We need a small camera quadcopter for beginners, aged 14 and up, who want to fly round the living room or a calm garden and watch the picture on their phone over Wi-Fi. They will bump into walls and land badly. It has to fly from our 2.4 GHz handset, and people must be able to tell nose from tail at dusk. Damp air is normal; rain isn't. Plan on 100,000 a year. I want it built and boxed, without the handset, for about $14, so that it can sit on the shelf at $40.

It ships ready to fly in a box that is 320 x 320 mm inside and 110 mm high. Keep it under 120 g. It runs on one 3.7 V lithium cell and should hover for 6 minutes, with at least a quarter more lift than its weight when the cell sags. Our USB charging lead stays, so the battery needs the two-pin plug at 2.0 mm pitch. Changing the battery must work with bare fingers. If someone pushes one corner against a wall with 4 N, nothing may fold into the blades.

We have our own moulding hall and toolroom, with assembly lines and printing. Around us are the usual suppliers for circuit boards, motors, wire and turned parts, stampings, springs, foam, rubber and packaging. Ask if you need something odd.

# The design

**What six minutes asks of the rotors**

I start from a flying mass of 109 g, as the pieces are drawn, inside the 120 g limit. Each rotor then lifts 0.267 N in hover. The ideal power for a given thrust falls as the propeller's diameter grows, so the box decides a lot. With 20 mm between neighbouring discs and about 11 mm for guards outside them, a 320 mm box would admit propellers of about 139 mm. I take 120 mm on a 140 mm square. The larger discs would save some 14% of ideal power, but they need longer arms and longer, softer guards. Over the guards the craft is then 282 mm square.

The cheapest drive is a propeller straight on a small brushed motor. Such a motor wants to run near 27,000 rpm, which means a propeller of about half the diameter and twice the ideal power. That halves the flight time. Brushless motors would turn the large propeller directly, but each needs a three-phase controller, and $14 doesn't leave room for four. So I use a 7 x 20 mm coreless brushed motor with one spur stage.

In hover I expect 3.3 mN m at 5,880 rpm, which is 2.04 W per shaft and 8.2 W for four. If 47% of the electrical power reaches the shafts, the cell gives 17.4 W, or 4.7 A. A 500 mAh cell lasts 0.5 / 4.7 = 0.106 h, or 6.4 minutes. A 380 mAh cell would be 2.5 mm thinner and bring the craft down to 105 g, but it would be empty after just over five minutes. So the bay is made deep enough for the 10 mm cell.

**The gear ratio and the lift in hand**

The motor runs free at 48,000 rpm on 3.7 V, so it makes 0.74 mN m per ampere. At 4.6:1 and 6,600 rotor rpm it turns at 30,360 rpm and needs 2.34 V, plus 1.54 A x 0.8 ohm = 1.23 V. That is about what a sagging cell can give. Thrust goes with speed squared: (6,600 / 5,880)² = 1.26 times the weight. At 5:1 the same sum gives 98% of that speed and only 1.20 times the weight, short of the target. So it is 4.6:1, with 15 and 69 teeth at module 0.3 and 12.6 mm between centres.

The tooth force is small: 4.2 mN m / 10.35 mm = 0.41 N. The centre distance is the delicate part, because tips and roots have only 0.12 mm between them. If motor and shaft sat in separate seats in the shells, the errors of both shells would add up. One carrier moulding therefore holds the motor's sleeve and the shaft's tube, and one half of its mould cores all but the lower bush's seat. It is ABS, because nylon swells in damp air, and half a percent over 12.6 mm would already use over half of the 0.1 mm of error that the mesh bears.

The motor stands inboard of the rotor shaft with its pinion down. This keeps its mass near the middle and leaves the pod's outer side to the guard. The rotor shaft is a 22.7 mm stainless pin, headed from wire, knurled at both ends and ground. It runs in two bought sintered bronze bushes; eight ball bearings would cost more, and the load doesn't ask for them. The wheel and the propeller's hub are acetal and press onto the knurls. The pinion is nylon, which runs well on acetal.

**Bumps, landings and the guards**

The propellers are PP, 0.75 to 1.4 mm thick, and bend when they hit something. Each keys onto two flats of its hub and is held by one screw, so the user can change it. The two hands need two moulds.

The guards' rail runs 7 mm outside the blade tips in plan and lies below the disc. A level push on it bends the rising spokes upward, toward the blades. Bending stiffness grows with the cube of depth, so the spokes are up to 3 mm deep and the rail only 1.8 mm. That makes the spokes up to (3 / 1.8)³ = 4.6 times as stiff as rail-deep ones, for little mass. I estimate that a guard folds at about 5 N. A closed ring round each rotor would be stiffer but heavier.

Four PP legs lift the belly. The camera's case ends 30 mm above the floor, and the propellers' tops stand at 93 mm. Legs moulded onto the lower shell would save screws, but their curve would need slides in the mould, and one broken leg would cost a shell. Each is screwed on from below. Ribs inside the shell lead a landing into the battery bay's wall and the arm's flanks.

**Two shells round everything**

Upper and lower shell are ABS, 0.9 mm thick, and part at a stepped seam at half the arms' height. They trap the carriers between ledges and ribs. Eight screws from below close them, and a pin at each pod's tip ties the halves where no screw fits. A bare frame with a loose cover would need its own fixings for the drives.

At 100,000 a year all the plastic pieces are injection moulded. Carrier, leg and guard each come from one mould for all four corners. So does the lens, in orange for the front and green for the rear, which tells nose from tail. A narrow board with white LEDs lies over each lens.

**Battery, camera and fingers**

The cell lies in a bay in the belly, under the middle of the craft. A 17 mm notch in each side wall lets two fingers pinch it out. The door hinges at the front on two screws. A tongue moulded with the lower shell hooks 0.8 mm under its rear edge. The tongue is 1.8 mm thick and about 18 mm long, so to let go it strains by 1.5 x 1.8 x 0.8 / 18² = 0.7%, which ABS bears many times. Pressed back to its stop, about 1.5 mm, it strains by 1.3%, and the model still has sharp corners at its root, which need a radius. A separate catch and spring would add two pieces for the same job.

The camera needs a clear view forward and a place near the middle. With the bay there, that place is the door. Its two-piece case stands 2 mm off the door so that air reaches the vents, and leaves 20 mm in front of the latch for a finger, 15 mm beside one of its screw ears. The price is a three-wire lead that hangs in a loop and swings with the door.

**Boards and wires**

The 38 x 38 mm flight board sits on four bosses above the bay. It carries the receiver with a quarter-wave wire that bends into the nose, and one low-side switch per motor. A blocked motor would draw 3.7 / 0.8 = 4.6 A, and its plug bears 2 A. Each motor therefore has a current shunt, and the firmware must limit it to 1.9 A and then cut out. Full throttle on a fresh cell would draw about 1.8 A, close under that limit, and a cut-out in flight drops the craft. So the firmware also shortens the pulses until no motor gets more than 3.6 V on average, which keeps it at about 1.6 A. The cell, at 25C, can give 12.5 A against 8 A at most.

Two motor leads and two light leads run along each arm to plugs. A slot in the carrier grips the motor's leads before the shell closes. A comb behind the bay holds the supply leads.

**Assembly and service**

The drives are built on the bench: bushes, motor with its pinion, then the shaft with its wheel from below and the hub from above. Lenses and light boards go into the lower shell, then drives, flight board and plugs. The upper shell closes it. Guards, propellers, battery, door, camera and legs follow. To reach a motor, one takes off propellers, guards and upper shell; legs, door and camera stay on.

**Check against the brief**

- Box: met, 282 x 282 x 93 mm.
- Mass under 120 g: met on paper. Counting the pieces as drawn gives about 109 g, without the leads and the chips on the boards. Those add an estimated 3 g, so it must be weighed.
- Lift: missed narrowly on paper. It is 1.26 times the weight at 109 g, with nothing to spare: each further gram costs 0.01, so leads and chips take it to 1.26 x 109 / 112 = 1.23, just below the target. Some 2 g must come off before release, which the model doesn't show yet, and the lift must then be tested.
- Six minutes: to be tested. On paper the cell lasts 0.5 / 4.7 = 0.106 h, or 6.4 minutes, at 109 g, and is then empty. At 112 g, with leads and chips, it gives 4.9 A and lasts 6.1 minutes. That is close enough that it must be flown, and full throttle on a fresh cell must stay clear of the 1.9 A cut-out. At nearly 10C a cell also gives less than its rated charge, and 3% less already misses six minutes. Its discharge curve must be checked first; if it falls short, the craft needs less mass, or a larger cell whose extra grams are saved elsewhere.
- Guard at 4 N: to be tested; estimated to fold at 5 N. It takes up an estimated 30 mJ, so a bump on a single guard above roughly 0.7 m/s may still fold it. Beginners will fly faster than that, so the spokes must become deeper.
- Handset link, phone picture, lights at dusk and bad landings: to be tested.
- Charging lead: met in poles and pitch by the two-pin 2.0 mm plug; its key and polarity must still be compared with your lead.
- Battery by hand: met, but the open door reaches 8 mm below the feet, and the camera's aerial on it about 43 mm, so the craft has to be picked up or turned over.
- Damp air: to be tested. The carriers hold their centres. The nylon pinions must take up moisture before they are gauged and pressed on. Vents are open, so rain gets in.
- $14: not costed, and open until pieces, moulds and assembly are priced. Brushed motors, plain bushes, the moulded latch and shared moulds serve it; 34 screws work against it.

The guards keep blades off walls, not off fingers, because the rail lies below the disc. The instructions have to say so, but that doesn't spare a hand: before release the blades need blunt, rounded edges, tested at full throttle so that a touch from above or from the side doesn't cut. That need is missed as drawn. A blade 0.75 mm thick can't be rounded to more than 0.37 mm, and its tip runs at 41 m/s, so trials have to show how thick and how round the edges must be, and what lift that costs. The model doesn't have such edges yet.

design.py (build123d, millimetres) builds the pieces and their assembly, and ends with product, the parts list, where each made piece names the folder of its shop programs. Its other words: bodies: what moves as one, the first standing still; joins: how the copies of a body hold; joints: a tree, each at 0 in the pose drawn; after: joints that move first; holds_by: the pair that keeps a setting, or hand, or load; lifted: off the floor for this move; flexible: thin and springy; stops: copies that meet at the end of a range; couples: gears, screws, belts and cables; cables: drawn only; order: each copy with the way it comes from, and how far; show: about six seconds of the product at work; limbs: a latch, tab or flap that bends as part of its piece; yearly: how many are made in a year; spec: the ratings, loads, sizes and flows of such a product; drives: what moves each axis; balances: it walks, flies, swims or balances; tolerances: datums, sizes and fits that matter, by piece. Part 1 of 2:

FILE: design.py
"""Camera quadcopter: four geared rotors on a moulded X-shaped shell, with guards, legs and a Wi-Fi camera."""
import math
from functools import cache
from itertools import accumulate

from build123d import *


# Heights count from the seam between the two shells. The nose points to +y.
SEAM = 62  # above the floor
WALL = 0.9
DRAFT = 1
ON_FLOOR = (Align.CENTER, Align.CENTER, Align.MIN)
CORNERS = {"front right": (1, 1), "front left": (-1, 1), "rear left": (-1, -1), "rear right": (1, -1)}
ROTOR_XY = 70  # half the side of the rotor square
POD_ANGLE = 51  # pods and guards point a little more fore and aft than the arms
ARM_ANGLE, ARM_SHIFT = 45, 2.5  # an arm's centre line runs beside the diagonal
BLADE_ANGLES = (-25, 74, -14, -27)

# Deck: the X that both shells share. Edge points are (x, y, share of the shoulder's rounding).
POD_R, POD_TOP, POD_BOTTOM, EDGE_R = 13.2, 7, -7, 1
DECK_TOP, DECK_BOTTOM = 9.5, -10.5
SIDE_EDGE = ((32, 0, 1), (33, 10, 1), (37.5, 19.5, 1), (45, 29, 1), (52, 38, 0.9), (58.5, 46, 0.8), (66, 52.5, 0.5))
END_EDGE = ((0, 33, 1), (17, 34, 1), (30, 39.5, 1), (41, 47, 0.9), (49.5, 55.5, 0.8), (54.5, 64, 0.5))
POD_ARC = (-60, 165)  # where the two edges run into the pod
SHOULDER = {1: 5, -1: 4}  # how far the upper and the lower shell round in
DOME_R = (35, 82)  # the arms' tops fall from the deck to the pods between these radii
KEEL_R = (48, 81)  # and their undersides rise
LIP_H, LIP_IN, LIP_PLAY, LIP_ENDS = 0.9, 0.45, 0.05, (19, 25)  # the seam is stepped: the lower shell's lip ends this far beside nose and tails

# Cabin: contours from nose to tail, each (z, (x, y), ...).
CABIN = (
    (-1, (0, 43.5), (7.5, 41.5), (15, 35.5), (21, 25), (24.5, 10), (25.2, -8), (24, -23), (21, -35), (16, -42), (11, -39), (7.4, -43.2), (4.8, -49.5), (0, -50.9)),
    (3.5, (0, 42.8), (7.4, 40.8), (14.6, 35), (20.6, 24.7), (24.2, 10), (24.9, -8), (23.7, -23), (20.7, -34.8), (15.9, -41.7), (11, -38.7), (7.1, -42.9), (4.6, -49.2), (0, -50.6)),
    (8, (0, 40), (7, 38.3), (13.8, 33), (19.6, 23.7), (23.3, 10), (24.1, -8), (23, -22.7), (20, -34.2), (15.7, -40.8), (11, -38), (6.7, -42.2), (4.3, -48.5), (0, -50)),
    (12, (0, 35.5), (6.5, 34), (12.7, 29.7), (18, 21.6), (21.8, 9.3), (22.7, -7.7), (21.6, -21.5), (18.6, -31.8), (14.8, -36.5), (10.3, -35.3), (5.6, -39.3), (3.2, -44.6), (0, -46.4)),
    (16, (0, 30), (5.8, 28.8), (11.2, 25.2), (16, 18.4), (19.5, 8), (20.4, -7), (19.2, -19), (16.3, -27), (12.8, -30.3), (8.8, -31), (4.8, -33.7), (2.6, -37.2), (0, -38.7)),
    (19.5, (0, 23.5), (5, 22.6), (9.4, 19.8), (13.4, 14.4), (16.4, 6), (17.3, -6), (16, -15.5), (13.3, -21.5), (10.2, -24.3), (7, -26), (4, -27.8), (2, -29.3), (0, -29.9)),
    (22.3, (0, 16), (3.8, 15.4), (7.1, 13.4), (10.1, 9.5), (12.4, 3.5), (13, -5), (11.8, -11.7), (9.7, -16), (7.4, -18.3), (5.1, -19.8), (3, -20.8), (1.5, -21.3), (0, -21.5)),
    (24.1, (0, 8), (2.3, 7.6), (4.3, 6.4), (6.1, 4.1), (7.4, 0.7), (7.7, -3.8), (7, -7.5), (5.7, -9.9), (4.3, -11.3), (3, -12.1), (1.8, -12.6), (0.9, -12.8), (0, -12.9)),
    (24.9, (0, 1), (0.7, 0.9), (1.3, 0.5), (1.8, -0.2), (2.2, -1.2), (2.3, -2.5), (2.1, -3.6), (1.7, -4.3), (1.3, -4.7), (0.9, -5), (0.55, -5.1), (0.27, -5.17), (0, -5.2)),
)
CANOPY = ((0, 37.5), (7, 34.5), (12, 24), (14.8, 9), (15.2, -5), (13.5, -19), (10.6, -28), (10, -35), (10.4, -44), (7.5, -54), (0, -58))
CANOPY_RISE = 0.7
SCALES = ((-22, 6.5, 23.5, 5, 15), (-29, 5, 21.1, 10, 10), (-34, 3.8, 19.2, 11, 6), (-39, 2.8, 17.1, 16, 4.5))  # rear edge y, half width, z, slope, crown radius
FIN = ((11, 23), (4, 27.6), (-3, 29.8), (-5, 29.8), (-11.6, 25.8), (-13, 23))  # y, z of the dorsal fin's ridge
FIN_FACETS = (((0.8, -3, 29.8), (0.7, 9, 24.5), (3.4, 0, 24.5)), ((0.9, -4, 29.8), (3.4, 0, 24.5), (4.6, -12, 24.5)))  # three points on each
FIN_NOTCH = ((0.3, -4.4, 29.8), (3.7, -12, 24.5), (1.6, -9.4, 24.5))  # its back is a flat between two cheeks
TAIL_STEP = (22.5, -36, 8)  # the tails overhang: half width, from y, underside
CHIN = ((1, 0.1), (-2, 0.6), (-5, 2.3), (-8, 5.5), (-11, 10.5))  # z, set back from the nose
PANELS = (((16, 0), (11, 3), (6, 4.5), (-3.8, 4.5), (-3.5, -1), (7, -3)), ((-4.9, 4), (-6, 5), (-10, 0), (-9, -3.5), (-4.9, -4), (-4.6, 0)))  # y, z of the two raised feathers on each flank
PANEL_RISE = 0.6
KNOBS, KNOB_X, KNOB_D, KNOB_TOP = (3.8, -1.2), 31, 3.6, 6.5  # y of the two knobs on the front feather

# Arm tops and pods, along their own centre lines.
SPINE = ((41, 8.6, 6.4, 9), (49, 6, 3, 10.9), (58, 4, 2.4, 9.2), (63, 3.9, 2.4, 9.6), (68, 3.6, 2.2, 8.4), (80, 3.4, 2.2, 7.8))  # r, half width at foot and top, z
SPINE_NOTCH = (44, 48)  # the fork in its inner end, at the foot and at the top
BARBS = ((51, 7, 6.4, 8.9), (57, 6.2, 4.8, 9), (64, 5.2, 3.4, 8.6), (73, 3.9, 2.5, 7.7))  # a lower, wider tier, forked likewise
BARB_NOTCH = (54.5, 57.5)
COLLAR = ((-22.8, 0), (-16.8, 6.6), (-8.5, 9.4), (-7, 8.2), (-12, 0))  # the pointed rim round the motor cap
COLLAR_TOP = 8.6
CONE = ((11.8, POD_TOP - 0.1), (5.2, 11.5), (4.4, 15.5))  # r, z
STEM_HOLE = 6.9
CAP_D, CAP_TOP_D, CAP_TOP, CAP_EDGE = 12, 9.7, 20.9, 2.2
CAP_SLOTS, CAP_SLOT_W, CAP_SLOT_Z = 6, 1.5, 9.5
POD_RIB_X, POD_RIB_D, POD_RIB_TOP = 12.9, 3, 3
POD_PIN_D, POD_PIN_L, POD_PIN_PRESS, POD_PIN_BOSS = 1.4, 3, 0.09, 11.3  # a pin in that rib ties the pod's halves; its boss begins at this radius

# Rotor drive, along the pod's centre line: one spur stage of 4.6 : 1
MODULE, PINION_TEETH, GEAR_TEETH, BACKLASH = 0.3, 15, 69, 0.03
PINION_SHIFT, GEAR_SHIFT = 0.3, -0.45  # the wheel is a little small, so that the mesh bears 0.1 of error in the centres
MOTOR_X = -MODULE * (PINION_TEETH + GEAR_TEETH) / 2
CAP_X = MOTOR_X - 0.45  # the cap stands inboard of its motor, which leaves the leads a way 1 wide down the can

# Propeller, with z = 0 on its top. Blade rows are (r, fall from the leading to the trailing edge, thickness).
PROP_TOP, PROP_R = 31, 60
PROP_LEAD, PROP_HEEL, PROP_TIP, PROP_TIP_R = 5.3, (18, 13.3), (4.6, 5.2), 4
BLADE = ((0, 0, 1.4), (6, 1.6, 1.25), (12, 5.3, 1), (18, 7, 0.85), (24, 6.5, 0.8), (30, 5.6, 0.75), (36, 4.7, 0.75), (42, 3.9, 0.75), (48, 3.2, 0.75), (54, 2.6, 0.75), (60, 2.1, 0.75), (66, 1.8, 0.75))
STEM_D, STEM_FOOT, PROP_HOLE = 5.6, 14, 3.7

# Guard, along the pod's centre line; one half is given.
GUARD_RAIL = ((69.5, 20.5), (49.5, 49.5), (34, 60.5))  # two corners and the ball
GUARD_KNEES = ((51.5, 24.2), (45.6, 30.4))
GUARD_ROOT, GUARD_SPLIT = (5.4, 10.2), 0.4
GUARD_DISH = ((2, 8.5, 2.7), (16, 8.5, 2.8), (30, 8.4, 3), (44, 9.9, 2.7), (58, 13.3, 2.1), (72, 19.6, 1.8), (86, 28, 1.8))  # r, z of the rods' middle, and their depth
GUARD_LIFT = 2.6  # the rail's ends turn up
RAIL_W, BRANCH_W, SPOKE_W, ROD_EDGE, BALL_D = 2.5, 2.1, 4.4, 0.5, 4.6
GUARD_SEAT_X, GUARD_SEAT_R, GUARD_FOOT_T = 3.3, 6.5, 3.1
GUARD_SCREW_X, GUARD_PEG = 9.2, (7.6, 6.4, 1.6)

# Leg, along the arm's centre line: rows are (z, open inner edge, crown, half width, wall)
LEG = ((DECK_BOTTOM, 28, 45.5, 5.6, 0.75), (-14, 33, 48, 5.3, 0.8), (-19, 40.5, 51.3, 4.8, 0.95), (-26, 48.5, 56, 4.4, 1.15), (-35, 55.5, 62, 4.3, 1.1), (-44, 61, 67.7, 4.5, 0.8), (-51, 64.2, 72, 5.1, 0.7))
FOOT = ((-54, 76.3, 5.7, 0.5), (-57.5, 78.4, 6.1, 0.9), (-SEAM, 78.8, 6.3, 1))  # z, crown, half width, how blunt
FOOT_EDGE, FOOT_HEEL, TOE_LIFT = 66, 71, 1  # the foot stands on its heel
LEG_PAD, LEG_PEG, DRIVER_HOLE = 1.4, 1.8, 2.2

# Tapping screws 1.7, fine ones of 1.4 for boards, propellers and camera, and their bosses
SCREW_D, SCREW_HOLE, PILOT, BOSS_D, WELL_D, WELL_SEAT = 1.7, 1.9, 1.35, 3.6, 3.7, -2
FINE_D, FINE_HOLE, FINE_PILOT, FINE_BOSS_D, FINE_WELL_D = 1.4, 1.6, 1.1, 3, 3.1
NECK_SCREW_X = -20.5  # on the pod's centre line
LEG_SCREW_R, ROOT_SCREW_R, LIGHT_SCREW_R = 33, 40.5, 51.5  # on the arm's centre line: the leg pulls at its screw and pushes under the shell screw's well
LEG_BOSS_TOP, LEG_RIB_T, LEG_RIB_R, LEG_RIB_FALL = -3, 0.9, 13, 10  # one rib ties both to the bay's wall, falling under the board, another the well to the arm's flanks
SPIGOT_Z = -1  # the upper shell's bosses enter the lower ones

# The motor, as sold
CORELESS_MOTOR_D = 7  # can diameter
CORELESS_MOTOR_L = 20  # can length, without the front bearing's nose
CORELESS_MOTOR_SHAFT = 1.0  # shaft diameter
CORELESS_MOTOR_E = 5  # shaft length from the front face
CORELESS_MOTOR_NOSE = 2.5  # diameter of the front bearing's nose
CORELESS_MOTOR_WIRE = 0.8  # lead diameter over its sleeve

# Carrier, gears and shaft
MOTOR_Z, MOTOR_SEAT, MOTOR_RIBS = -2.6, CORELESS_MOTOR_D - 0.09, 6  # the motor's front face; the straight crush ribs that grip its can
MOTOR_STOP = MOTOR_Z + CORELESS_MOTOR_L + 0.3  # a rib in the cap keeps the motor from walking out of mesh
LEAD_ANGLE, LEAD_SLOT, LEAD_SLOT_Z = 145, 2 * CORELESS_MOTOR_WIRE - 0.1, 2.5  # a slot in the sleeve grips both leads and turns them past the neck's screw
PLATE_T, RING_R, RING_W, LEDGE_R, LEDGE_ANGLES, SPOKE_ANGLES = 1.1, 12.05, 1.3, 11, (25, -25, 100, -100), (0, 100, -100)
TUBE_D, TUBE_BORE, SLEEVE_D, SLEEVE_BORE, SLEEVE_GRIP, SLEEVE_FLOOR, SLEEVE_HOLE = 5.8, 3.2, 9.2, 7.1, 8.5, 0.8, 5.7
BUSH_D, BUSH_BORE, BUSH_L, BUSH_Z, BUSH_PROUD, BUSH_CHAMFER, BUSH_PRESS = 4, 2, 2, (-2.5, 9.5), 0.2, 0.15, 0.05
JOURNAL_D, KNURL_D, KNURL_PRESS, SHAFT_Z = 1.96, 1.8, 0.05, (-5.7, 17)  # both knurls pass the bushes and bite into their acetal hubs
GEAR_Z, GEAR_W, GEAR_RIM_Z, GEAR_RIM_R, GEAR_HUB_D, GEAR_HUB_L, GEAR_SPOKES = -6.6, 1.6, 1.2, 9.1, 4.2, 4, 6
PINION_Z, PINION_W, PINION_BORE = MOTOR_Z - CORELESS_MOTOR_E, 4.2, CORELESS_MOTOR_SHAFT - 0.05  # flush with the shaft's end
SEAT_BAND, PINION_BAND, KNURL_BAND = [-0.035, 0.035], [-0.03, 0.03], [0, 0.025]  # limits of the drive's press fits: the bores for knurls and bushes, the pinion's bore, the knurls' crests
HUB_D, HUB_AF, HUB_Z, HUB_FLAT_Z, HUB_TOP = 3.8, 3.1, 11.8, 17.4, 22.2  # wheel and hub bottom on the shaft's ends, which leaves 0.4 of end play
HUB_PILOT_DEPTH, PROP_SEAT = 4.4, HUB_TOP + 1.2
BUMP_D, BUMP_Z = 8.5, -9  # room for the pinion under the pod
POD_VENT = (5.4, 7.5, 5, 62)  # diameter, radius, number, spacing; one more lies under the wheel's hub

# Lights under the arms
LENS_R, LENS_L, LENS_W, LENS_PROUD, LENS_FLANGE, LIGHT_Z = 63, 15, 5.4, 0.7, 0.7, -4.6
LIGHT_SPAN, LIGHT_W, LIGHT_T, LIGHT_PAD_R, LIGHT_PAD_Y, WIRE_HOLE = (45, 71.5), 6.5, 0.8, 46.8, 1.3, 0.7

# Flight board and its sockets (x, y, angle)
BOARD, BOARD_T, BOARD_Z, BOARD_CORNER, BOARD_HOLES = 38, 0.8, -4, 3, 32
MOTOR_SOCKETS = [(16 * sx, 8.6 * sy, 90 * sx) for sx, sy in CORNERS.values()]
LIGHT_SOCKETS = [(9.5 * sx, 16 * sy, 90 - 90 * sy) for sx, sy in CORNERS.values()]
CAMERA_SOCKET, SWITCH_AT = (16.5, 0, 90), (-16, 0, 90)  # under the board
SUPPLY_PADS, SUPPLY_HOLE, SUPPLY_WIRE, AERIAL_PAD = ((-0.8, -16.5), (-4.2, -16.5)), 1.2, 1.2, (0, 17.3)
PH = dict(pins=2, pitch=2, length=5.9, width=4.5, height=6, aside=-0.55, hole=0.75, lip=1.4)  # JST PH; lip: how far the plug stands out of its socket
PICO = dict(pins=2, pitch=1.25, length=4.25, width=3.2, height=4.2, aside=0.45, hole=0.5, lip=1.4)  # Molex PicoBlade
XH = dict(pins=3, pitch=2.5, length=9.9, width=5.75, height=7, aside=-0.525, hole=0.95, lip=2.8)  # JST XH: it reaches through the belly, so that fingers grip the camera's plug
PLUG_GRIP = 0.04  # how tight a plug is
SWITCH_BODY, SWITCH_LEVER, SWITCH_TRAVEL, SWITCH_PITCH, SWITCH_HOLE = (8.5, 3.7, 3.5), (2, 1.5, 5), 2, 2.5, 0.9

# Battery bay and door
BAY_W, BAY_Y, BAY_RIM, BAY_ROOF = 21.4, (-25.5, 26), -17.8, -7
FINGER_NOTCH = (3, 20)  # y of the gap in each side wall, where fingers pinch the cell and air reaches it
CELL_SIZE, CELL_END, CELL_BOARD, CELL_PAD = (20, 35, 10), -13.2, 4, (10, 2, 3)  # a 102035 pouch, 39 long with its board
SUPPLY_PLUG, SUPPLY_PLUG_L = (-4, -21.5, -15.6), 10  # where the battery's leads enter their plug, and the mated length
HINGE_Y, HINGE_Z, HINGE_R, DOOR_SWING = BAY_Y[1] + 3.5, -15.7, 1.8, 90
EYE, KNUCKLE = (2.8, 6), (6, 10)  # x of the shell's eyes and the door's knuckles; a screw in each knuckle is the pivot
DOOR_T, DOOR_RELIEF = 1, 0.25  # the door seats at the latch only: toward the hinge the rim stands back
DOOR_Z = BAY_RIM - DOOR_T
DOOR_VENT, DOOR_VENT_STEP, DOOR_VENT_ROWS = (17, 3), 4.4, ((-17.2, 3), (8.6, 4))  # middle and number of the slots behind and above the camera
RAIL_T, RAIL_DEPTH, RAIL_KNEE = 1.15, (0.5, 4.6), 13.6  # the rails deepen toward the hinge
DOOR_LUG_Y, DOOR_LUG_H, DOOR_LUG_PLAY = (-23, -18), 2, 0.1  # two tapered lugs enter the bay and keep the door from swaying
LATCH_W, LATCH_T, LATCH_SLIT, LATCH_ROOT, LATCH_ROOM, LATCH_ROOF, LATCH_SWING = 14, 1.8, 1.1, -0.5, 1.5, 1.8, 4
LATCH_Y, LATCH_GAP, BARB, BARB_Z = BAY_Y[0], 0.3, 0.8, DOOR_Z - 0.1  # the tongue's face, its gap to the door, and how far it hooks under it
LATCH_TIP, LATCH_TAB = BARB_Z - 4.4, 10
GRIP_Y, GRIP_Z, GRIP_SLOT = LATCH_Y - 0.7, 2.6, SUPPLY_WIRE - 0.15  # a comb on the latch's housing grips the battery's leads

# Camera under the door
CAMERA_SIZE, CAMERA_WALL, CAMERA_EARS, CAMERA_SCREWS, CAMERA_LENS_D = (20, 30, 11), 1.1, ((-7, 18.3), (7, -18.3)), ((5, -3), (-5, -3)), 6.4
CAMERA_Y, CAMERA_GAP, CAMERA_RESTS = 10, 2, ((5, 11.5), (-5, -11.5))  # it leaves 20 for a finger before the latch, and stands off the door's vents on two bosses and two rests
CAMERA_Z = DOOR_Z - CAMERA_GAP - CAMERA_SIZE[2] / 2  # the case's seam and the lens's axis
MODULE_Z, MODULE_T, EAR_T, CAMERA_LEAD_Y, CAMERA_WIRE, COAX_X, COAX_D = -1.9, 0.8, 1.4, -8.5, 0.8, -6, 1.4
AERIAL = ((COAX_X, CAMERA_Y - 12.5, CAMERA_Z), (COAX_X, CAMERA_Y - 15.5, CAMERA_Z), (-9.8, -14, -25.7), (-10.6, -23.5, -22.3), (-12.2, -29.8, -17.2), (-14.8, -37.6, -15.7), (-22, -59.5, -12.5))  # coax, sleeve, whip


def turned(angle):
    return Vector(math.cos(math.radians(angle)), math.sin(math.radians(angle)))


def corner_places(x, y, angle):
    """A place at the front right and its mirror images at the other three corners."""
    return [Location((sx * x, sy * y, 0), (0, 0, math.degrees(math.atan2(sy * turned(angle).Y, sx * turned(angle).X)))) for sx, sy in CORNERS.values()]


PODS = corner_places(ROTOR_XY, ROTOR_XY, POD_ANGLE)
ARMS = corner_places(*tuple(turned(ARM_ANGLE - 90) * ARM_SHIFT)[:2], ARM_ANGLE)


def at_corners(shape):
    """A feature of the front right corner and its three mirror images."""
    left = shape.mirror(Plane.YZ)
    return [shape, left, left.mirror(Plane.XZ), shape.mirror(Plane.XZ)]


def post(d, root, tip, x=0, y=0, draft=DRAFT):
    """A round boss or core pin, d across at its tip and wider by the draft toward its root."""
    height, base = abs(tip - root), Plane((x, y, root), x_dir=(1, 0, 0), z_dir=(0, 0, tip - root))
    return Solid.make_cone(d / 2 + height * math.tan(math.radians(draft)), d / 2, height, base) if draft else Solid.make_cylinder(d / 2, height, base)


def peg(d, root, tip, x=0, y=0, draft=DRAFT):
    """A post with a lead-in at its tip."""
    pin = post(d, root, tip, x, y, draft)
    return pin.chamfer(0.3, None, pin.edges().group_by(Axis.Z)[-(tip > root)])


def block(xs, ys, root, tip, corner=0, draft=DRAFT):
    """A rib, box or pocket that spans xs and ys at its tip and is wider by the draft toward its root."""
    with BuildPart() as box:
        for z, grow in ((root, abs(tip - root) * math.tan(math.radians(draft))), (tip, 0)):
            with BuildSketch(Plane.XY.offset(z)), Locations((sum(xs) / 2, sum(ys) / 2)):
                size = (xs[1] - xs[0] + 2 * grow, ys[1] - ys[0] + 2 * grow)
                RectangleRounded(*size, corner + grow) if corner else Rectangle(*size)
        loft(ruled=True)
    return box.part


def flat_ring(points, z):
    return Wire.make_polygon([(x, y, z) for x, y in points])


def both_sides(half):
    """A half outline from the centre line round to the centre line, with its mirror image in y."""
    return [*half, *((x, -y) for x, y in reversed(half) if y)]


def spaced(points):
    return [0, *accumulate(math.dist(a[:2], b[:2]) for a, b in zip(points, points[1:]))]


def oval(points, steps):
    """A smooth closed line, symmetric about x = 0, through the points of its right half."""
    speeds = [(Vector(points[i]) - Vector(points[j])).length / abs(steps[i] - steps[j]) for i, j in ((0, 1), (-1, -2))]
    return Wire([Edge.make_spline([Vector(s * p[0], p[1], p[2]) for p in map(tuple, points)], [Vector(s * speeds[0], 0), Vector(-s * speeds[1], 0)], parameters=steps, scale=False) for s in (1, -1)])


def deck_contour(z, side, wall):
    """The deck's outline at a height: four concave edges between the four pods."""
    reach = DECK_TOP if side > 0 else -DECK_BOTTOM
    t = max(side * z, 0) / reach
    lean = wall + side * z * math.tan(math.radians(1.5 * DRAFT))
    rounding, slope = SHOULDER[side] * t**3, 3 * SHOULDER[side] * t**2 / reach
    centre, edges = Vector(ROTOR_XY, ROTOR_XY), []
    rim = [centre + turned(a) * (POD_R - lean) + Vector(0, 0, z) for a in (POD_ARC[0], POD_ANGLE, POD_ARC[1])]
    for rows, angle, end, hand, flip in ((SIDE_EDGE, POD_ARC[0], rim[0], 1, (1, -1)), (END_EDGE, POD_ARC[1], rim[2], -1, (-1, 1))):
        line = [(rows[1][0] * flip[0], rows[1][1] * flip[1]), *(r[:2] for r in rows), tuple(centre + turned(angle) * POD_R)[:2]]
        half = []
        for (x, y, share), a, b in zip(rows, line, line[2:]):
            inward = Vector(a[1] - b[1], b[0] - a[0]).normalized() * hand
            half.append(Vector(x, y, z) + inward * (lean + share * rounding + wall * (math.hypot(1, share * slope) - 1)))
        half.append(end)
        points = [Vector(p.X * flip[0], p.Y * flip[1], z) for p in half[:0:-1]] + half
        steps, way = spaced(line[1:]), turned(angle + 90 * hand)
        edge = Edge.make_spline(points, [Vector(-way.X * flip[0], -way.Y * flip[1]), way], parameters=[-s for s in steps[:0:-1]] + steps, scale=False)
        edges += [edge, edge.rotate(Axis.Z, 180)]
    edges += [Edge.make_three_point_arc(*(Vector(sx * p.X, sy * p.Y, z) for p in rim)) for sx, sy in CORNERS.values()]
    return Wire([edges[i] for i in (0, 4, 2, 5, 1, 6, 3, 7)])


@cache
def shoulders(side, wall=0):
    """The deck's flanks above (1) or below (-1) the seam, set in by wall."""
    reach = (DECK_TOP if side > 0 else -DECK_BOTTOM) + 0.3 - max(wall, 0)
    return Solid.make_loft([deck_contour(side * (-1 + (reach + 1) * k / 5), side, wall) for k in range(6)])


def dome(wall):
    """Bounds the deck from above. A room reaches a little past the seam."""
    with BuildPart() as top:
        with BuildSketch(Plane.XZ):
            with BuildLine():
                fall = Spline((DOME_R[0], DECK_TOP - wall), (DOME_R[1], POD_TOP - wall), tangents=((1, 0), (1, 0)))
                Polyline(fall @ 1, (2 * ROTOR_XY, POD_TOP - wall), (2 * ROTOR_XY, -wall / 2), (0, -wall / 2), (0, DECK_TOP - wall), fall @ 0)
            make_face()
        revolve(axis=Axis.Z)
    return top.part


def keel(wall):
    """Bounds the deck from below: a flat belly, four ramps and the pods' floors. A room reaches past the seam's lip."""
    with BuildPart() as under:
        for z, reach in zip((DECK_BOTTOM, POD_BOTTOM), KEEL_R):
            with BuildSketch(Plane.XY.offset(z + wall)):
                Rectangle(2 * reach, 2 * reach, rotation=ARM_ANGLE)
        loft(ruled=True)
        with BuildSketch(Plane.XY.offset(POD_BOTTOM + wall)):
            Rectangle(4 * ROTOR_XY, 4 * ROTOR_XY, rotation=ARM_ANGLE)
        extrude(amount=-POD_BOTTOM + wall / 20)
    return under.part


def deck(side, wall):
    """One half of the X with its edge rounded, or with a wall the room in it."""
    with BuildPart() as half:
        add(shoulders(side, wall))
        add(dome(wall) if side > 0 else keel(wall), mode=Mode.INTERSECT)
        if not wall:
            fillet([e for f in half.faces().filter_by(GeomType.BSPLINE) for e in f.edges() if min(side * v.Z for v in e.vertices()) > POD_TOP / 2], EDGE_R)
    return half.part


def seam_step(play, root):
    """All that lies inside the step of the seam: the lower shell's lip, or with play the upper shell's rebate"""
    nose, tails = (half - 4 * play for half in LIP_ENDS)
    with BuildPart() as step:
        add(Solid.make_loft([deck_contour(z, 1, LIP_IN - play) for z in (root, LIP_H + 2 * play)], ruled=True))
        with BuildSketch(Plane.XY.offset(-1)):
            Rectangle(2 * nose, ROTOR_XY, align=(Align.CENTER, Align.MIN))
            Rectangle(2 * tails, ROTOR_XY, align=(Align.CENTER, Align.MAX))
            with Locations(PODS), Locations((POD_RIB_X, 0)):
                Rectangle(POD_RIB_D, POD_RIB_D + 1 - 8 * play)
        extrude(amount=LIP_H + 2, mode=Mode.SUBTRACT)
    return step.part


@cache
def cabin(wall=0):
    """The cabin with its three tails, set in by wall."""
    levels = spaced([(row[5][0], row[0]) for row in CABIN])
    ribs = [Edge.make_spline([Vector(*row[j], row[0]) for row in CABIN], parameters=levels).geom_adaptor() for j in range(1, len(CABIN[0]))]
    grid = [[Vector(rib.Value(levels[-1] * k / 14)) for rib in ribs] for k in range(15)]
    contours = []
    for k, row in enumerate(grid):
        ring = [Vector(-row[1].X, row[1].Y, row[1].Z), *row, Vector(-row[-2].X, row[-2].Y, row[-2].Z)]
        below, above = grid[max(k - 1, 0)], grid[min(k + 1, len(grid) - 1)]
        points = []
        for j, p in enumerate(row):
            inward = ((ring[j + 2] - p).normalized() + (p - ring[j]).normalized()).cross(above[j] - below[j]).normalized()
            if k == 0:
                inward = Vector(inward.X, inward.Y, 0).normalized()
            points.append(p + (Vector(0, 0, -1) if k == len(grid) - 1 else inward) * wall)
        contours.append(oval(points, spaced(CABIN[3][1:])))
    return Solid.make_loft(contours)


def canopy(wall):
    """The oval that stands proud of the cabin and runs out into the middle tail."""
    wide = max(x for x, _ in CANOPY)
    fence = [oval([(x * (1 - inset / wide), y * (1 - inset / CANOPY[0][1]), z) for x, y in CANOPY], spaced(CANOPY)) for z, inset in ((TAIL_STEP[2] - 1.5, wall - 0.55), (CABIN[-1][0] + 3, wall + 0.7))]
    return cabin(wall - CANOPY_RISE) & Solid.make_loft(fence)


def scale_plate(y, half, z, slope, crown):
    """One of the overlapping scales down the spine: it rises out of the canopy toward its round rear edge."""
    with BuildPart() as plate:
        add(post(2 * half, z - 6, z + 6, 0, y + half, draft=4))
        with Locations(Location((0, y, z), (slope - 90, 0, 0)) * Pos(0, crown, 0)):
            Cylinder(crown, 6 * half, mode=Mode.INTERSECT)
    return plate.part


def facets(points):
    """A plane through three points and its mirror image in x."""
    a, b, c = map(Vector, points)
    out = (c - a).cross(b - a)
    return [Plane((s * a.X, a.Y, a.Z), z_dir=(s * out.X, out.Y, out.Z)) for s in (1, -1)]


def fin(wall):
    """The dorsal fin with its notched back, or with a wall the hollow under it."""
    with BuildPart() as notch:
        with Locations((0, *FIN[4])):
            Box(12, 16, 16)
        (_, y0, z0), _, (_, y1, z1) = FIN_NOTCH
        for plane in (*facets(FIN_NOTCH), Plane((0, y0, z0), z_dir=(0, z1 - z0, y0 - y1))):
            split(bisect_by=plane.offset(-wall), keep=Keep.TOP)
    with BuildPart() as body:
        with BuildSketch(Plane.YZ):
            Polygon(*((y, z - 1.3 * wall) for y, z in FIN), align=None)
        extrude(amount=6, both=True)
        for plane in (p for points in FIN_FACETS for p in facets(points)):
            split(bisect_by=plane.offset(-wall), keep=Keep.BOTTOM)
        add(notch.part, mode=Mode.SUBTRACT)
    return body.part


def spine(wall, rows=SPINE, fork=SPINE_NOTCH):
    """A faceted ridge on an arm, forked at its inner end."""
    foot, peak = POD_TOP - 2, rows[1][3] + 0.3
    with BuildPart() as ridge:
        add(Solid.make_loft([Wire.make_polygon([(r, y, z) for y, z in ((wall - base, foot), (wall / 2 - top, high - wall), (top - wall / 2, high - wall), (base - wall, foot))]) for r, base, top, high in rows[: -1 if wall else None]], ruled=True))
        notch = [flat_ring([(r + 2 * wall - back, y) for back, y in ((0, -1.5), (0, 1.5), (11, 14), (11, -14))], z) for r, z in zip(fork, (peak - 3.2 - wall, peak))]
        add(Solid.make_loft(notch, ruled=True), mode=Mode.SUBTRACT)
    return ridge.part


def guard_seat(grow):
    """The room on the pod's outer side that takes the guard's foot."""
    low, high = POD_TOP - 2, CONE[-1][1] + 1
    with BuildPart() as seat:
        with BuildSketch(Plane.XZ):
            Polygon((GUARD_SEAT_X - grow + 0.05, low), (2 * POD_R, low), (2 * POD_R, high), (GUARD_SEAT_X - grow - 0.3, high), align=None)
        extrude(amount=2 * POD_R, both=True)
        add(post(2 * (GUARD_SEAT_R - grow - 0.3), low, high, draft=2 * DRAFT).rotate(Axis.Z, 180), mode=Mode.SUBTRACT)
    return seat.part


@cache
def pod_top(wall):
    """The cone round the propeller's stem and the motor cap beside it."""
    (r0, z0), (r1, z1), (r2, z2) = CONE
    with BuildPart() as top:
        with BuildSketch(Plane.XZ):
            with BuildLine():
                slope = SagittaArc((r0 - wall / 2, z0 - wall), (r1 - wall, z1 - wall / 2), -0.2)
                Polyline(slope @ 1, (STEM_HOLE / 2 if wall else r2, z2), (0, z2), (0, z0 - 2), (r0 - wall / 2, z0 - 2), slope @ 0)
            make_face()
        revolve(axis=Axis.Z)
        add(guard_seat(wall), mode=Mode.SUBTRACT)
        with BuildSketch(Plane.XZ.shift_origin((CAP_X, 0, 0))) as side:
            Polygon((0, z0 - 2), (CAP_D / 2 - wall, z0 - 2), (CAP_TOP_D / 2 - wall, CAP_TOP - wall), (0, CAP_TOP - wall), align=None)
            fillet(side.vertices().group_by(Axis.Y)[-1].sort_by(Axis.X)[-1], CAP_EDGE - wall)
        revolve(axis=Axis((CAP_X, 0, 0), (0, 0, 1)))
        if not wall:
            rim = both_sides(COLLAR)
            add(Solid.make_loft([flat_ring(rim, z0 - 1.5), flat_ring([(CAP_X + (x - CAP_X) * 0.88, y * 0.88) for x, y in rim], COLLAR_TOP)], ruled=True))
    return top.part


def flank_panels(side):
    """The raised feathers on each side of the waist, as far as they lie on one shell."""
    with BuildPart() as panels:
        with BuildSketch(Plane.YZ):
            for outline in PANELS:
                Polygon(*outline, align=None)
        extrude(amount=ROTOR_XY / 1.5, both=True)
        split(bisect_by=Plane.XY, keep=Keep.TOP if side > 0 else Keep.BOTTOM)
        add(shoulders(side, -PANEL_RISE), mode=Mode.INTERSECT)
    return panels.part


def flank_knobs():
    with BuildPart() as knob:
        add(post(KNOB_D, 0, KNOB_TOP))
        fillet(knob.edges().group_by(Axis.Z)[-1], KNOB_D / 2 - 0.3)
    return [Pos(side * KNOB_X, y) * knob.part for side in (1, -1) for y in KNOBS]


def tail_step():
    half, y, z = TAIL_STEP
    return Solid.make_loft([flat_ring([(w, front), (-w, front), (-w, 2 * y), (w, 2 * y)], h) for w, front, h in ((half + 0.2, y + 0.2, -2), (half - 0.5, y - 1, z))], ruled=True)


@cache
def upper_body(wall=0):
    """The upper shell's outside, or with a wall the room under it."""
    with BuildPart() as body:
        add(deck(1, wall))
        add(cabin(wall))
        add(canopy(wall))
        add(at_corners(ARMS[0] * spine(wall)))
        add(at_corners(PODS[0] * pod_top(wall)))
        add(fin(wall))
        if wall:
            add([tail_step(), seam_step(LIP_PLAY, -0.3)])
        else:
            for row in SCALES:
                add(scale_plate(*row))
            add(at_corners(ARMS[0] * spine(0, BARBS, BARB_NOTCH)))
            add([flank_panels(1), *(at * post(POD_RIB_D, 0, POD_RIB_TOP, POD_RIB_X) for at in PODS)])
            add(flank_knobs())
            split(bisect_by=Plane.XY)
    return body.part


def pod_pin_boss(root):
    return block((POD_PIN_BOSS, POD_R - 0.65), (-POD_RIB_D / 2 + 0.15, POD_RIB_D / 2 - 0.15), root, 0)


@cache
def upper_bosses():
    """Screw bosses, the pin at each pod's tip, and ribs that hold the carriers and the motors down"""
    with BuildPart() as bosses:
        for places, x, tip, roof in ((ARMS, ROOT_SCREW_R, SPIGOT_Z, DECK_TOP), (PODS, NECK_SCREW_X, 0, POD_TOP)):
            with Locations(places):
                add(post(BOSS_D, roof - WALL / 2, tip, x, draft=0.6))
                add(post(PILOT - 0.15, tip, roof - WALL - 0.5, x, draft=0.6), mode=Mode.SUBTRACT)
        with Locations(PODS):
            ribs = [block((LEDGE_R, end), (-0.45, 0.45), root, tip) for end, root, tip in ((POD_R - 0.65, POD_TOP - WALL / 2, LIP_H + 0.3), (RING_R, LIP_H + 0.3, 0))]
            add([rib.rotate(Axis.Z, angle) for rib in ribs for angle in LEDGE_ANGLES])
            add([pod_pin_boss(POD_TOP - WALL / 2), peg(POD_PIN_D, 0, 0.3 - POD_PIN_L, POD_RIB_X, draft=0)])
            add(block((MOTOR_X + 2, CAP_X + CAP_TOP_D / 2 - 0.7), (-0.45, 0.45), CAP_TOP - WALL + 0.1, MOTOR_STOP))
    return bosses.part


@cache
def upper_windows():
    """Cooling slots in the motor caps, and the holes for each guard's screw and pegs."""
    with BuildPart() as pod:
        with Locations((CAP_X, 0)), PolarLocations(0, CAP_SLOTS, 180 / CAP_SLOTS):
            rings = [flat_ring([(r, -w), (CAP_D / 2 + 0.2, -w), (CAP_D / 2 + 0.2, w), (r, w)], z) for r, w, z in ((CORELESS_MOTOR_D / 2 + 0.2, CAP_SLOT_W / 2 - 0.1, CAP_SLOT_Z), (CORELESS_MOTOR_D / 2 - 0.2, CAP_SLOT_W / 2 + 0.05, CAP_TOP + 0.5))]
            add(Solid.make_loft(rings, ruled=True))
        for x, y, d in ((GUARD_SCREW_X, 0, SCREW_HOLE), *((GUARD_PEG[0], s * GUARD_PEG[1], GUARD_PEG[2] + 0.15) for s in (1, -1))):
            add(post(d, POD_TOP + 0.2, POD_TOP - WALL - 0.3, x, y))
    return Compound([c for s in pod.solids() for c in at_corners(PODS[0] * s)])


def make_upper_shell():
    with BuildPart() as shell:
        add(upper_body())
        add(upper_body(WALL), mode=Mode.SUBTRACT)
        add(upper_bosses())
        add(upper_windows(), mode=Mode.SUBTRACT)
    return shell.part


def belly(r):
    """The height of an arm's underside."""
    return DECK_BOTTOM + (POD_BOTTOM - DECK_BOTTOM) * min(max((r - KEEL_R[0]) / (KEEL_R[1] - KEEL_R[0]), 0), 1)


def chin(wall):
    """The underside of the nose."""
    nose, contours = [*CABIN[0][1:5], (19, 12), (0, 5)], []
    for k, (z, back) in enumerate(CHIN):
        a, b = CHIN[max(k - 1, 0)], CHIN[min(k + 1, len(CHIN) - 1)]
        back += wall * math.hypot(1, (b[1] - a[1]) / (b[0] - a[0]))
        contours.append(oval([(x * (1 - back / 45), y - back, z) for x, y in nose], spaced(nose)))
    return Solid.make_loft(contours)


def hinge_lugs(span, root):
    """A pair of lugs of the door's hinge, without their holes."""
    with BuildPart() as lug:
        with BuildSketch(Plane.YZ.offset(span[0])):
            foot = HINGE_R + 0.1
            Polygon((HINGE_Y - foot, root), (HINGE_Y - HINGE_R, HINGE_Z), (HINGE_Y + HINGE_R, HINGE_Z), (HINGE_Y + foot, root), align=None)
            with Locations((HINGE_Y, HINGE_Z)):
                Circle(HINGE_R)
        extrude(amount=span[1] - span[0])
        add(block((span[0] + 0.15, span[1] - 0.15), (HINGE_Y - 3, HINGE_Y + 3), root, HINGE_Z + math.copysign(HINGE_R + 0.2, HINGE_Z - root)), mode=Mode.INTERSECT)
    return [lug.part, lug.part.mirror(Plane.YZ)]


def bay_box(grow, root, tip):
    return block((-BAY_W / 2 - grow, BAY_W / 2 + grow), (BAY_Y[0] - grow, BAY_Y[1] + grow), root, tip, 1 + grow)


def latch_box(grow, back, front, root, tip):
    """A block across the latch and its two slits, wider by grow, between two distances from the tongue's face."""
    half = LATCH_W / 2 + LATCH_SLIT + grow
    return block((-half, half), (LATCH_Y + back, LATCH_Y + front), root, tip)


def latch():
    """A tongue that hangs from the roof of its housing behind the bay"""
    reach, lean = LATCH_Y + LATCH_GAP + BARB, 0.18
    with BuildPart() as tongue:
        with BuildSketch(Plane.YZ):
            Polygon((LATCH_Y - lean, LATCH_ROOT + 0.3), (LATCH_Y - lean - LATCH_T, LATCH_ROOT + 0.3), (LATCH_Y - LATCH_T + 0.05, LATCH_TIP), (LATCH_Y - 0.1, LATCH_TIP), (LATCH_Y, BARB_Z - 3.2), (reach, BARB_Z - 0.5), (reach, BARB_Z), (LATCH_Y, BARB_Z), align=None)
        extrude(amount=LATCH_W, both=True)
        with BuildSketch(Plane.XZ.offset(-LATCH_Y)):
            edge = ((LATCH_W / 2, LATCH_ROOT + 0.3), (LATCH_W / 2 - 0.2, DECK_BOTTOM), (LATCH_TAB / 2 + 0.1, BAY_RIM), (LATCH_TAB / 2, LATCH_TIP))
            Polygon(*((-x, z) for x, z in edge), *edge[::-1], align=None)
        extrude(amount=LATCH_W, both=True, mode=Mode.INTERSECT)
    return tongue.part


@cache
def lower_body(wall=0):
    """The lower shell's outside, or with a wall the room in it."""
    with BuildPart() as body:
        add(chin(wall))
        add(keel(wall), mode=Mode.INTERSECT)
        add(deck(-1, wall))
        with Locations(PODS):
            add(post(BUMP_D - 2 * wall, POD_BOTTOM + 0.3 + wall, BUMP_Z + wall, MOTOR_X, draft=12))
        if not wall:
            add([flank_panels(-1), *(at * post(POD_RIB_D, 0, POD_BOTTOM + 1.4, POD_RIB_X) for at in PODS)])
            add(seam_step(0, 0))
            add([bay_box(WALL, DECK_BOTTOM + 0.2, BAY_RIM), *hinge_lugs(EYE, DECK_BOTTOM + 0.2)])
            add(latch_box(WALL + 0.5, -LATCH_T - LATCH_ROOM - WALL - 0.1, -0.2, DECK_BOTTOM + 2.6, BAY_RIM + DOOR_RELIEF))  # the wall behind the latch stops its travel
    return body.part


def leg_ribs(floor):
    """Two crossed ribs that lead a landing from the front right leg into the bay's wall and the arm's flanks"""
    half, top, boss = LEG_RIB_T / 2, LEG_BOSS_TOP - 0.3, BOARD_HOLES / math.sqrt(2)
    fall = Plane(Location((LEG_SCREW_R - BOSS_D / 2, 0, top), (0, -LEG_RIB_FALL, 0)))
    with BuildPart() as ribs:
        with Locations(ARMS[0]):
            add(block((ROOT_SCREW_R - half, ROOT_SCREW_R + half), (-20, 20), floor, top, draft=0.6))
        for side in (1, -1):
            split(bisect_by=Plane(ARMS[0] * Location((0, side * BOSS_D, top), (-2 * side * LEG_RIB_FALL, 0, 0))), keep=Keep.BOTTOM)
        add(shoulders(-1, WALL / 2), mode=Mode.INTERSECT)
        with Locations(ARMS[0]):
            add([block(xs, ys, floor, top, draft=0.6).split(fall, Keep.BOTTOM) for xs, ys in (((LEG_RIB_R, LEG_SCREW_R - 1.3), (-half, half)), ((boss - 0.8, boss + 0.8), (0, ARM_SHIFT - 1)))])
            add(block((LEG_SCREW_R + 1.3, ROOT_SCREW_R - 2.3), (-half, half), floor, top, draft=0.6))
    return ribs.part


@cache
def lower_bosses():
    """The bay's roof, the latch's housing, screw wells, bosses and the legs' ribs, ledges for carriers and switch, and the wall under the tails"""
    floor = DECK_BOTTOM + WALL / 2
    with BuildPart() as bosses:
        add(bay_box(WALL - 0.1, floor, BAY_ROOF + WALL))
        add([latch_box(WALL + 0.2, -LATCH_T - LATCH_ROOM - WALL + 0.2, 0, floor, LATCH_ROOT + LATCH_ROOF), block((SUPPLY_PADS[1][0] - 2, SUPPLY_PADS[0][0] + 2), (GRIP_Y - 0.9, GRIP_Y + 0.1), LATCH_ROOT + 1, GRIP_Z + 2)])
        add([block((x - GRIP_SLOT / 2, x + GRIP_SLOT / 2), (GRIP_Y - 2, GRIP_Y + 2), GRIP_Z + 2.2, GRIP_Z - SUPPLY_WIRE / 2) for x, _ in SUPPLY_PADS], mode=Mode.SUBTRACT)
        with Locations(SWITCH_AT[:2]), GridLocations(0, SWITCH_BODY[0] + WALL + 0.5, 1, 2):
            add(block((-SWITCH_BODY[1] / 2, SWITCH_BODY[1] / 2), (-WALL / 2, WALL / 2), floor, BOARD_Z - 1.8))
        with GridLocations(BOARD_HOLES, BOARD_HOLES, 2, 2):
            add(post(FINE_BOSS_D, floor, BOARD_Z))
            add(post(FINE_PILOT - 0.05, BOARD_Z, BOARD_Z - 4.8, draft=0.6), mode=Mode.SUBTRACT)
        add(at_corners(leg_ribs(floor)))
        with Locations(ARMS):
            add([post(WELL_D + 2 * WALL, floor, SPIGOT_Z + 1.5, ROOT_SCREW_R), post(BOSS_D, floor, LEG_BOSS_TOP, LEG_SCREW_R), post(FINE_BOSS_D, belly(LIGHT_SCREW_R) + WALL / 2, LIGHT_Z, LIGHT_SCREW_R)])
            add([post(BOSS_D + 0.12, SPIGOT_Z + 1.5, SPIGOT_Z, ROOT_SCREW_R, draft=3), post(FINE_PILOT - 0.05, LIGHT_Z, belly(LIGHT_SCREW_R) + 0.8, LIGHT_SCREW_R, draft=0.6)], mode=Mode.SUBTRACT)
        with Locations(PODS):
            add(post(WELL_D + 2 * WALL, POD_BOTTOM + 0.2, -PLATE_T, NECK_SCREW_X))
            add([block((LEDGE_R, POD_R - 0.65), (-0.45, 0.45), POD_BOTTOM + WALL / 2, -PLATE_T).rotate(Axis.Z, a) for a in LEDGE_ANGLES])
            add(pod_pin_boss(POD_BOTTOM + WALL / 2))
        rear = min(deck_contour(0, -1, 0).edges(), key=lambda e: abs((e @ 0.5).X) + (e @ 0.5).Y / 10)
        line = [rear @ (0.5 + d / rear.length) for d in (6.4 * k for k in range(-3, 4))]
        rows = ((-7.2, 1.7, 2, 1), (-3.5, 0.7, 1.9, 1), (TAIL_STEP[2] - 0.5, 0.9, 1.8, 0.99))  # z, outer and inner face from the rim, width
        add(Solid.make_loft([flat_ring([*((k * p.X, p.Y + a) for p in line), *((k * p.X, p.Y + b) for p in line[::-1])], z) for z, a, b, k in rows], ruled=True))
    return bosses.part


@cache
def bay_pocket():
    """The battery's room, with the rib that keeps the cell off its plug, two finger notches, and a roof that is open to the leads' loop"""
    with BuildPart() as pocket:
        add(bay_box(-0.15, BAY_RIM - 0.2, BAY_ROOF))
        add(block((-CELL_PAD[0] / 2, CELL_PAD[0] / 2), (CELL_END - CELL_PAD[1] - WALL, CELL_END - CELL_PAD[1]), BAY_ROOF, BAY_ROOF - 1.5 - CELL_PAD[2], draft=0.6), mode=Mode.SUBTRACT)
        add(block((-BAY_W, BAY_W), (CELL_END, BAY_Y[1] + WALL + 0.3), BAY_RIM - 0.2, BAY_RIM + DOOR_RELIEF))
        add(block((-BAY_W / 2 - 1.5, BAY_W / 2 + 1.5), FINGER_NOTCH, BAY_RIM - 0.2, DECK_BOTTOM - 0.3, draft=10))
        for span in ((BAY_Y[0] + 0.5, -17), (-13.5, 4), (6, 23.5)):
            add(block((-BAY_W / 2 + 0.3, BAY_W / 2 - 0.3) if span[1] < CELL_END else (-8.5, 8.5), span, BAY_ROOF - 0.2, BAY_ROOF + WALL + 0.3, 0.8))
    return pocket.part


@cache
def lower_windows():
    """Screw wells, vents, and the openings for lenses, switch, camera plug and latch"""
    under, over = DECK_BOTTOM - 0.2, DECK_BOTTOM + WALL + 0.3
    vent_d, vent_r, vents, vent_step = POD_VENT
    with BuildPart() as windows:
        for places, x in ((ARMS, ROOT_SCREW_R), (PODS, NECK_SCREW_X)):
            with Locations(places):
                add([post(WELL_D, under, WELL_SEAT, x, draft=0.6), post(SCREW_HOLE, WELL_SEAT, WELL_SEAT + 1.3, x)])
        with Locations(PODS), Locations((0, 0), *(turned(vent_step * (k - (vents - 1) / 2)) * vent_r for k in range(vents))):
            add(post(vent_d, POD_BOTTOM - 0.2, POD_BOTTOM + WALL + 0.3, draft=3))
        with Locations(ARMS):
            add([post(PILOT - 0.1, under, LEG_BOSS_TOP, LEG_SCREW_R, draft=0.6), lens_oval(0.08, under, POD_BOTTOM + 0.5)])
        for (x, y, _), (w, l) in ((SWITCH_AT, (SWITCH_LEVER[1] + 1, SWITCH_LEVER[0] + SWITCH_TRAVEL + 1)), ((CAMERA_SOCKET[0] + XH["aside"], *CAMERA_SOCKET[1:]), (XH["width"] + 0.8, XH["length"] + 0.8))):
            add(block((x - w / 2, x + w / 2), (y - l / 2, y + l / 2), under, over, 0.5))
        add(latch_box(0, -LATCH_T - LATCH_ROOM + 0.2, 1.4, BAY_RIM - 0.2, LATCH_ROOT))
    return windows.part


def pod_pin_holes():
    """Hexagonal seats for the upper shell's four round pins: the flats crush, and the corners take what they shed"""
    with BuildPart() as seats:
        with BuildSketch(), Locations(PODS), Locations((POD_RIB_X, 0)):
            RegularPolygon((POD_PIN_D - POD_PIN_PRESS) / 2, 6, major_radius=False, rotation=30)
        extrude(amount=-POD_PIN_L)
    return seats.solids()


def make_lower_shell():
    with BuildPart() as shell:
        add(lower_body())
        add(lower_body(WALL), mode=Mode.SUBTRACT)
        add(lower_bosses())
        add([bay_pocket(), lower_windows(), hinge_bore(SCREW_HOLE), *pod_pin_holes()], mode=Mode.SUBTRACT)
        add(latch())
    return shell.part


def blade_sheet(top, bottom, floor=None, width=16):
    """The twisted sheet that both blades are cut from, between two shares of its thickness; a floor makes it a block."""
    sections = []
    for side, (r, fall, thick) in [*((-1, row) for row in BLADE[:0:-1]), *((1, row) for row in BLADE)]:
        taper = (PROP_HEEL[1] - PROP_TIP[1]) * min(max(r - PROP_HEEL[0], 0) / (PROP_R - PROP_HEEL[0]), 1)
        chord = PROP_LEAD + PROP_HEEL[1] - taper
        along = [(PROP_LEAD - side * y) / chord for y in (-width, 0, width)]
        lines = [[(side * r, y, -fall * (0.25 * u + 0.75 * u * u) - share * thick * (1 + (fall * u / chord) ** 2 / 2)) for y, u in zip((-width, 0, width), along)] for share in (top, bottom)]
        if floor is not None:
            lines[1] = [(x, y, floor) for x, y, _ in lines[1]]
        curves = [Edge.make_bezier(Vector(a), Vector(m) * 2 - (Vector(a) + Vector(b)) / 2, Vector(b)) for a, m, b in lines]
        sections.append(Wire([curves[0], Edge.make_line(lines[0][2], lines[1][2]), curves[1], Edge.make_line(lines[1][0], lines[0][0])]))
    return Solid.make_loft(sections)


def propeller(hand):
    """Two blades on a long stem; hand 1 turns anticlockwise seen from above."""
    with BuildPart() as prop:
        with BuildSketch(Plane.XY.offset(2)) as plan:
            blade = [(PROP_LEAD, -PROP_LEAD), (PROP_HEEL[0], -PROP_HEEL[1]), (PROP_R, -PROP_TIP[1]), (PROP_R, PROP_TIP[0])]
            Polygon(*blade, *((-x, -y) for x, y in blade), align=None)
            fillet([v for v in plan.vertices() if abs(v.X) > PROP_R - 1], PROP_TIP_R)
            fillet([v for v in plan.vertices() if abs(v.X) < PROP_HEEL[0] + 1], 2 * PROP_TIP_R)
        extrude(amount=-14)
        add(blade_sheet(0, 1), mode=Mode.INTERSECT)
        add(post(STEM_D, -BLADE[0][2] / 2, STEM_FOOT - PROP_TOP, draft=0.6))
        add(post(PROP_HOLE, 1, PROP_SEAT - PROP_TOP, draft=0.6), mode=Mode.SUBTRACT)
        with Locations((0, 0, -PROP_TOP)):
            add([hub_body(0.08), post(FINE_HOLE, PROP_SEAT, HUB_TOP)], mode=Mode.SUBTRACT)  # socket with two flats
            add(post(HUB_D, STEM_FOOT, STEM_FOOT + 0.35, draft=35), mode=Mode.SUBTRACT)
        if hand < 0:
            mirror(about=Plane.XZ, mode=Mode.REPLACE)
    return prop.part


def make_propeller_a():
    return propeller(1)


def make_propeller_b():
    return propeller(-1)


def guard_height(x, y):
    """The middle of the guard's rods above the seam."""
    r, angle = math.hypot(x, y), abs(math.degrees(math.atan2(y, x)))
    line = Edge.make_spline([Vector(p[:2]) for p in GUARD_DISH], parameters=[p[0] for p in GUARD_DISH])
    corner, ball = (math.degrees(math.atan2(p[1], p[0])) for p in GUARD_RAIL[1:])
    return line.geom_adaptor().Value(r).Y() + GUARD_LIFT * (max(angle - corner + 10, 0) / (ball - corner + 10)) ** 2 * (r / math.hypot(*GUARD_RAIL[2])) ** 2

def guard_dish():
    """The shallow dish in which the rods lie. The spokes are deeper than the rail."""
    sections = []
    for angle in range(-80, 81, 10):
        line = [turned(angle) * r + Vector(0, 0, guard_height(*tuple(turned(angle) * r)[:2])) for r, *_ in GUARD_DISH]
        upper, lower = ([p + Vector(0, 0, side * row[2] / 2) for p, row in zip(line, GUARD_DISH)] for side in (1, -1))
        curves = [Edge.make_spline(points, parameters=list(range(len(line)))) for points in (upper, lower)]
        sections.append(Wire([curves[0], Edge.make_line(upper[-1], lower[-1]), curves[1], Edge.make_line(lower[0], upper[0])]))
    return Solid.make_loft(sections)


def beside(path):
    """The outline that runs on the left of a closed path of (point, width of the rod that starts there), with mitred corners."""
    corners = []
    for (a, before), (b, after), (c, _) in zip(path[-1:] + path, path, path[1:] + path[:1]):
        m, n = (Vector(p.Y - q.Y, q.X - p.X).normalized() for p, q in ((a, b), (b, c)))
        sine = m.X * n.Y - m.Y * n.X
        corners.append(b + Vector(before * n.Y - after * m.Y, after * m.X - before * n.X) / (2 * sine))
    return corners


def guard_rods():
    """Two spokes, each split into a Y, and the faceted rail between the balls."""
    root, (near, far), (first, second, ball) = Vector(GUARD_ROOT), map(Vector, GUARD_KNEES), map(Vector, GUARD_RAIL)
    fork, across = root + ((near + far) / 2 - root) * GUARD_SPLIT, ((near + far) / 2 - root).normalized().rotate(Axis.Z, 90) * (SPOKE_W - BRANCH_W) / 2
    tip = turned(90 + math.degrees(math.atan2((ball - second).Y, (ball - second).X))) * 0.01
    inner = [first, near, fork - across * 1.25, root - across, root + across, fork + across * 1.25, far, second, ball + tip, ball - tip, second, first]
    widths = [BRANCH_W] * 10 + [RAIL_W] * 2
    half = list(zip(inner, widths))
    other = [(Vector(p.X, -p.Y), w) for p, w in zip(inner[::-1], widths[-2::-1] + [RAIL_W])]
    window = [(fork - across * 1.25, BRANCH_W), (near, BRANCH_W), (first, RAIL_W), (second, BRANCH_W), (far, BRANCH_W), (fork + across * 1.25, 0)]
    with BuildPart() as frame:
        with BuildSketch():
            Polygon(*beside(half + other)[::-1], align=None)
            Polygon(*beside(window), align=None, mode=Mode.SUBTRACT)
            Polygon(*(Vector(p.X, -p.Y) for p in beside(window)[::-1]), align=None, mode=Mode.SUBTRACT)
        extrude(amount=PROP_TOP)
        add(guard_dish(), mode=Mode.INTERSECT)
        fillet([e for f in frame.faces().sort_by(SortBy.AREA)[-2:] for e in f.edges()], ROD_EDGE)
    return frame.part


def make_guard():
    ball = Vector(*GUARD_RAIL[2], guard_height(*GUARD_RAIL[2]))
    with BuildPart() as guard:
        with BuildSketch(Plane.XY.offset(POD_TOP)):
            Circle(POD_R - 0.1)
            Circle(GUARD_SEAT_R + 0.15, mode=Mode.SUBTRACT)
            split(bisect_by=Plane.YZ.offset(GUARD_SEAT_X + 0.15))
        extrude(amount=GUARD_FOOT_T)
        fillet(guard.edges().group_by(Axis.Z)[-1], 0.4)
        add(guard_rods())
        with Locations(ball, (ball.X, -ball.Y, ball.Z)):
            Sphere(BALL_D / 2)
        add([peg(GUARD_PEG[2], POD_TOP, POD_TOP - 1.6, GUARD_PEG[0], s * GUARD_PEG[1]) for s in (1, -1)])
        with Locations((GUARD_SCREW_X, 0, POD_TOP + GUARD_FOOT_T)):
            CounterBoreHole(SCREW_HOLE / 2, WELL_D / 2, GUARD_FOOT_T - PLATE_T)
    return guard.part


def leg_section(z, edge, crown, half, wall, lean, blunt=0):
    """A U that is open toward the middle of the craft."""
    crown, half = crown - wall * math.hypot(1, lean), half - wall * 1.05
    depth, back = crown - edge, edge - 3
    side = [(back, half + 0.5), (edge, half), (edge + 0.5 * depth, (0.8 + 0.1 * blunt) * half), (edge + 0.9 * depth, (0.45 + 0.17 * blunt) * half), (crown, 0)]
    halves = [Edge.make_spline([Vector(x, s * y, z) for x, y in side], [Vector(2.5, -0.45 * s), Vector(0, -(0.5 + 0.2 * blunt) * s * half)], parameters=list(range(len(side))), scale=False) for s in (1, -1)]
    return Wire([*halves, Edge.make_line(halves[1] @ 0, halves[0] @ 0)])


def leg_body(hollow=False):
    """The leg and its foot, or their hollow; the wall is thickest where the shank is slimmest."""
    shank, walls = (Edge.make_spline([Vector(row[columns]) for row in LEG], parameters=[-row[0] for row in LEG]).geom_adaptor() for columns in (slice(1, 4), slice(3, 5)))
    heights = [LEG[0][0] + (LEG[-1][0] - LEG[0][0]) * (k / 16) ** 1.2 for k in range(17)]
    rows = [(z, *shank.Value(-z).Coord(), hollow * walls.Value(-z).Y(), shank.DN(-z, 1).Y()) for z in heights]
    foot = [rows[-1], *((z, FOOT_EDGE - 1, crown, half, hollow * LEG[-1][4], lean, blunt) for (z, crown, half, blunt), lean in zip(FOOT, (1, 0.3, 0)))]
    with BuildPart() as body:
        add([Solid.make_loft([leg_section(*row) for row in part]) for part in (rows, foot)])
        if hollow:
            split(bisect_by=Plane.XY.offset(DECK_BOTTOM - LEG_PAD), keep=Keep.BOTTOM)
    return body.part


def leg_open_side(reach=20):
    """All that lies inside the curve of the leg's open edge."""
    with BuildPart() as side:
        with BuildSketch(Plane.XZ):
            with BuildLine():
                edge = Spline((LEG[0][1] + 1, DECK_BOTTOM - LEG_PAD - 0.2), *((r, z) for z, r, *_ in LEG[1:]), (FOOT_EDGE, -SEAM - 1))
                Polyline(edge @ 1, (FOOT_EDGE, -SEAM - reach), (0, -SEAM - reach), (0, DECK_BOTTOM), (LEG[0][1] + 0.9, DECK_BOTTOM), edge @ 0)
            make_face()
        extrude(amount=reach, both=True)
    return side.part


def leg_pad_features():
    """The peg in the shell screw's well, the way for a driver through it, and the hole of the leg's own screw"""
    under, tip = DECK_BOTTOM - LEG_PAD, DECK_BOTTOM + LEG_PEG
    return peg(WELL_D, DECK_BOTTOM, tip, ROOT_SCREW_R), post(DRIVER_HOLE, under, tip, ROOT_SCREW_R), post(SCREW_HOLE, DECK_BOTTOM, under, LEG_SCREW_R)


def toe_relief():
    with BuildPart() as relief:
        with BuildSketch(Plane.XZ):
            Polygon((FOOT_HEEL, -SEAM), (FOOT_HEEL + 15, -SEAM), (FOOT_HEEL + 15, TOE_LIFT - SEAM), (FOOT_HEEL + TOE_LIFT, TOE_LIFT - SEAM), align=None)
        extrude(amount=10, both=True)
    return relief.part


def make_leg():
    pilot, access, hole = leg_pad_features()
    with BuildPart() as leg:
        add([leg_body(), pilot])
        add([leg_body(hollow=True), access, hole], mode=Mode.SUBTRACT)
        add([leg_open_side(), toe_relief()], mode=Mode.SUBTRACT)
    return leg.part
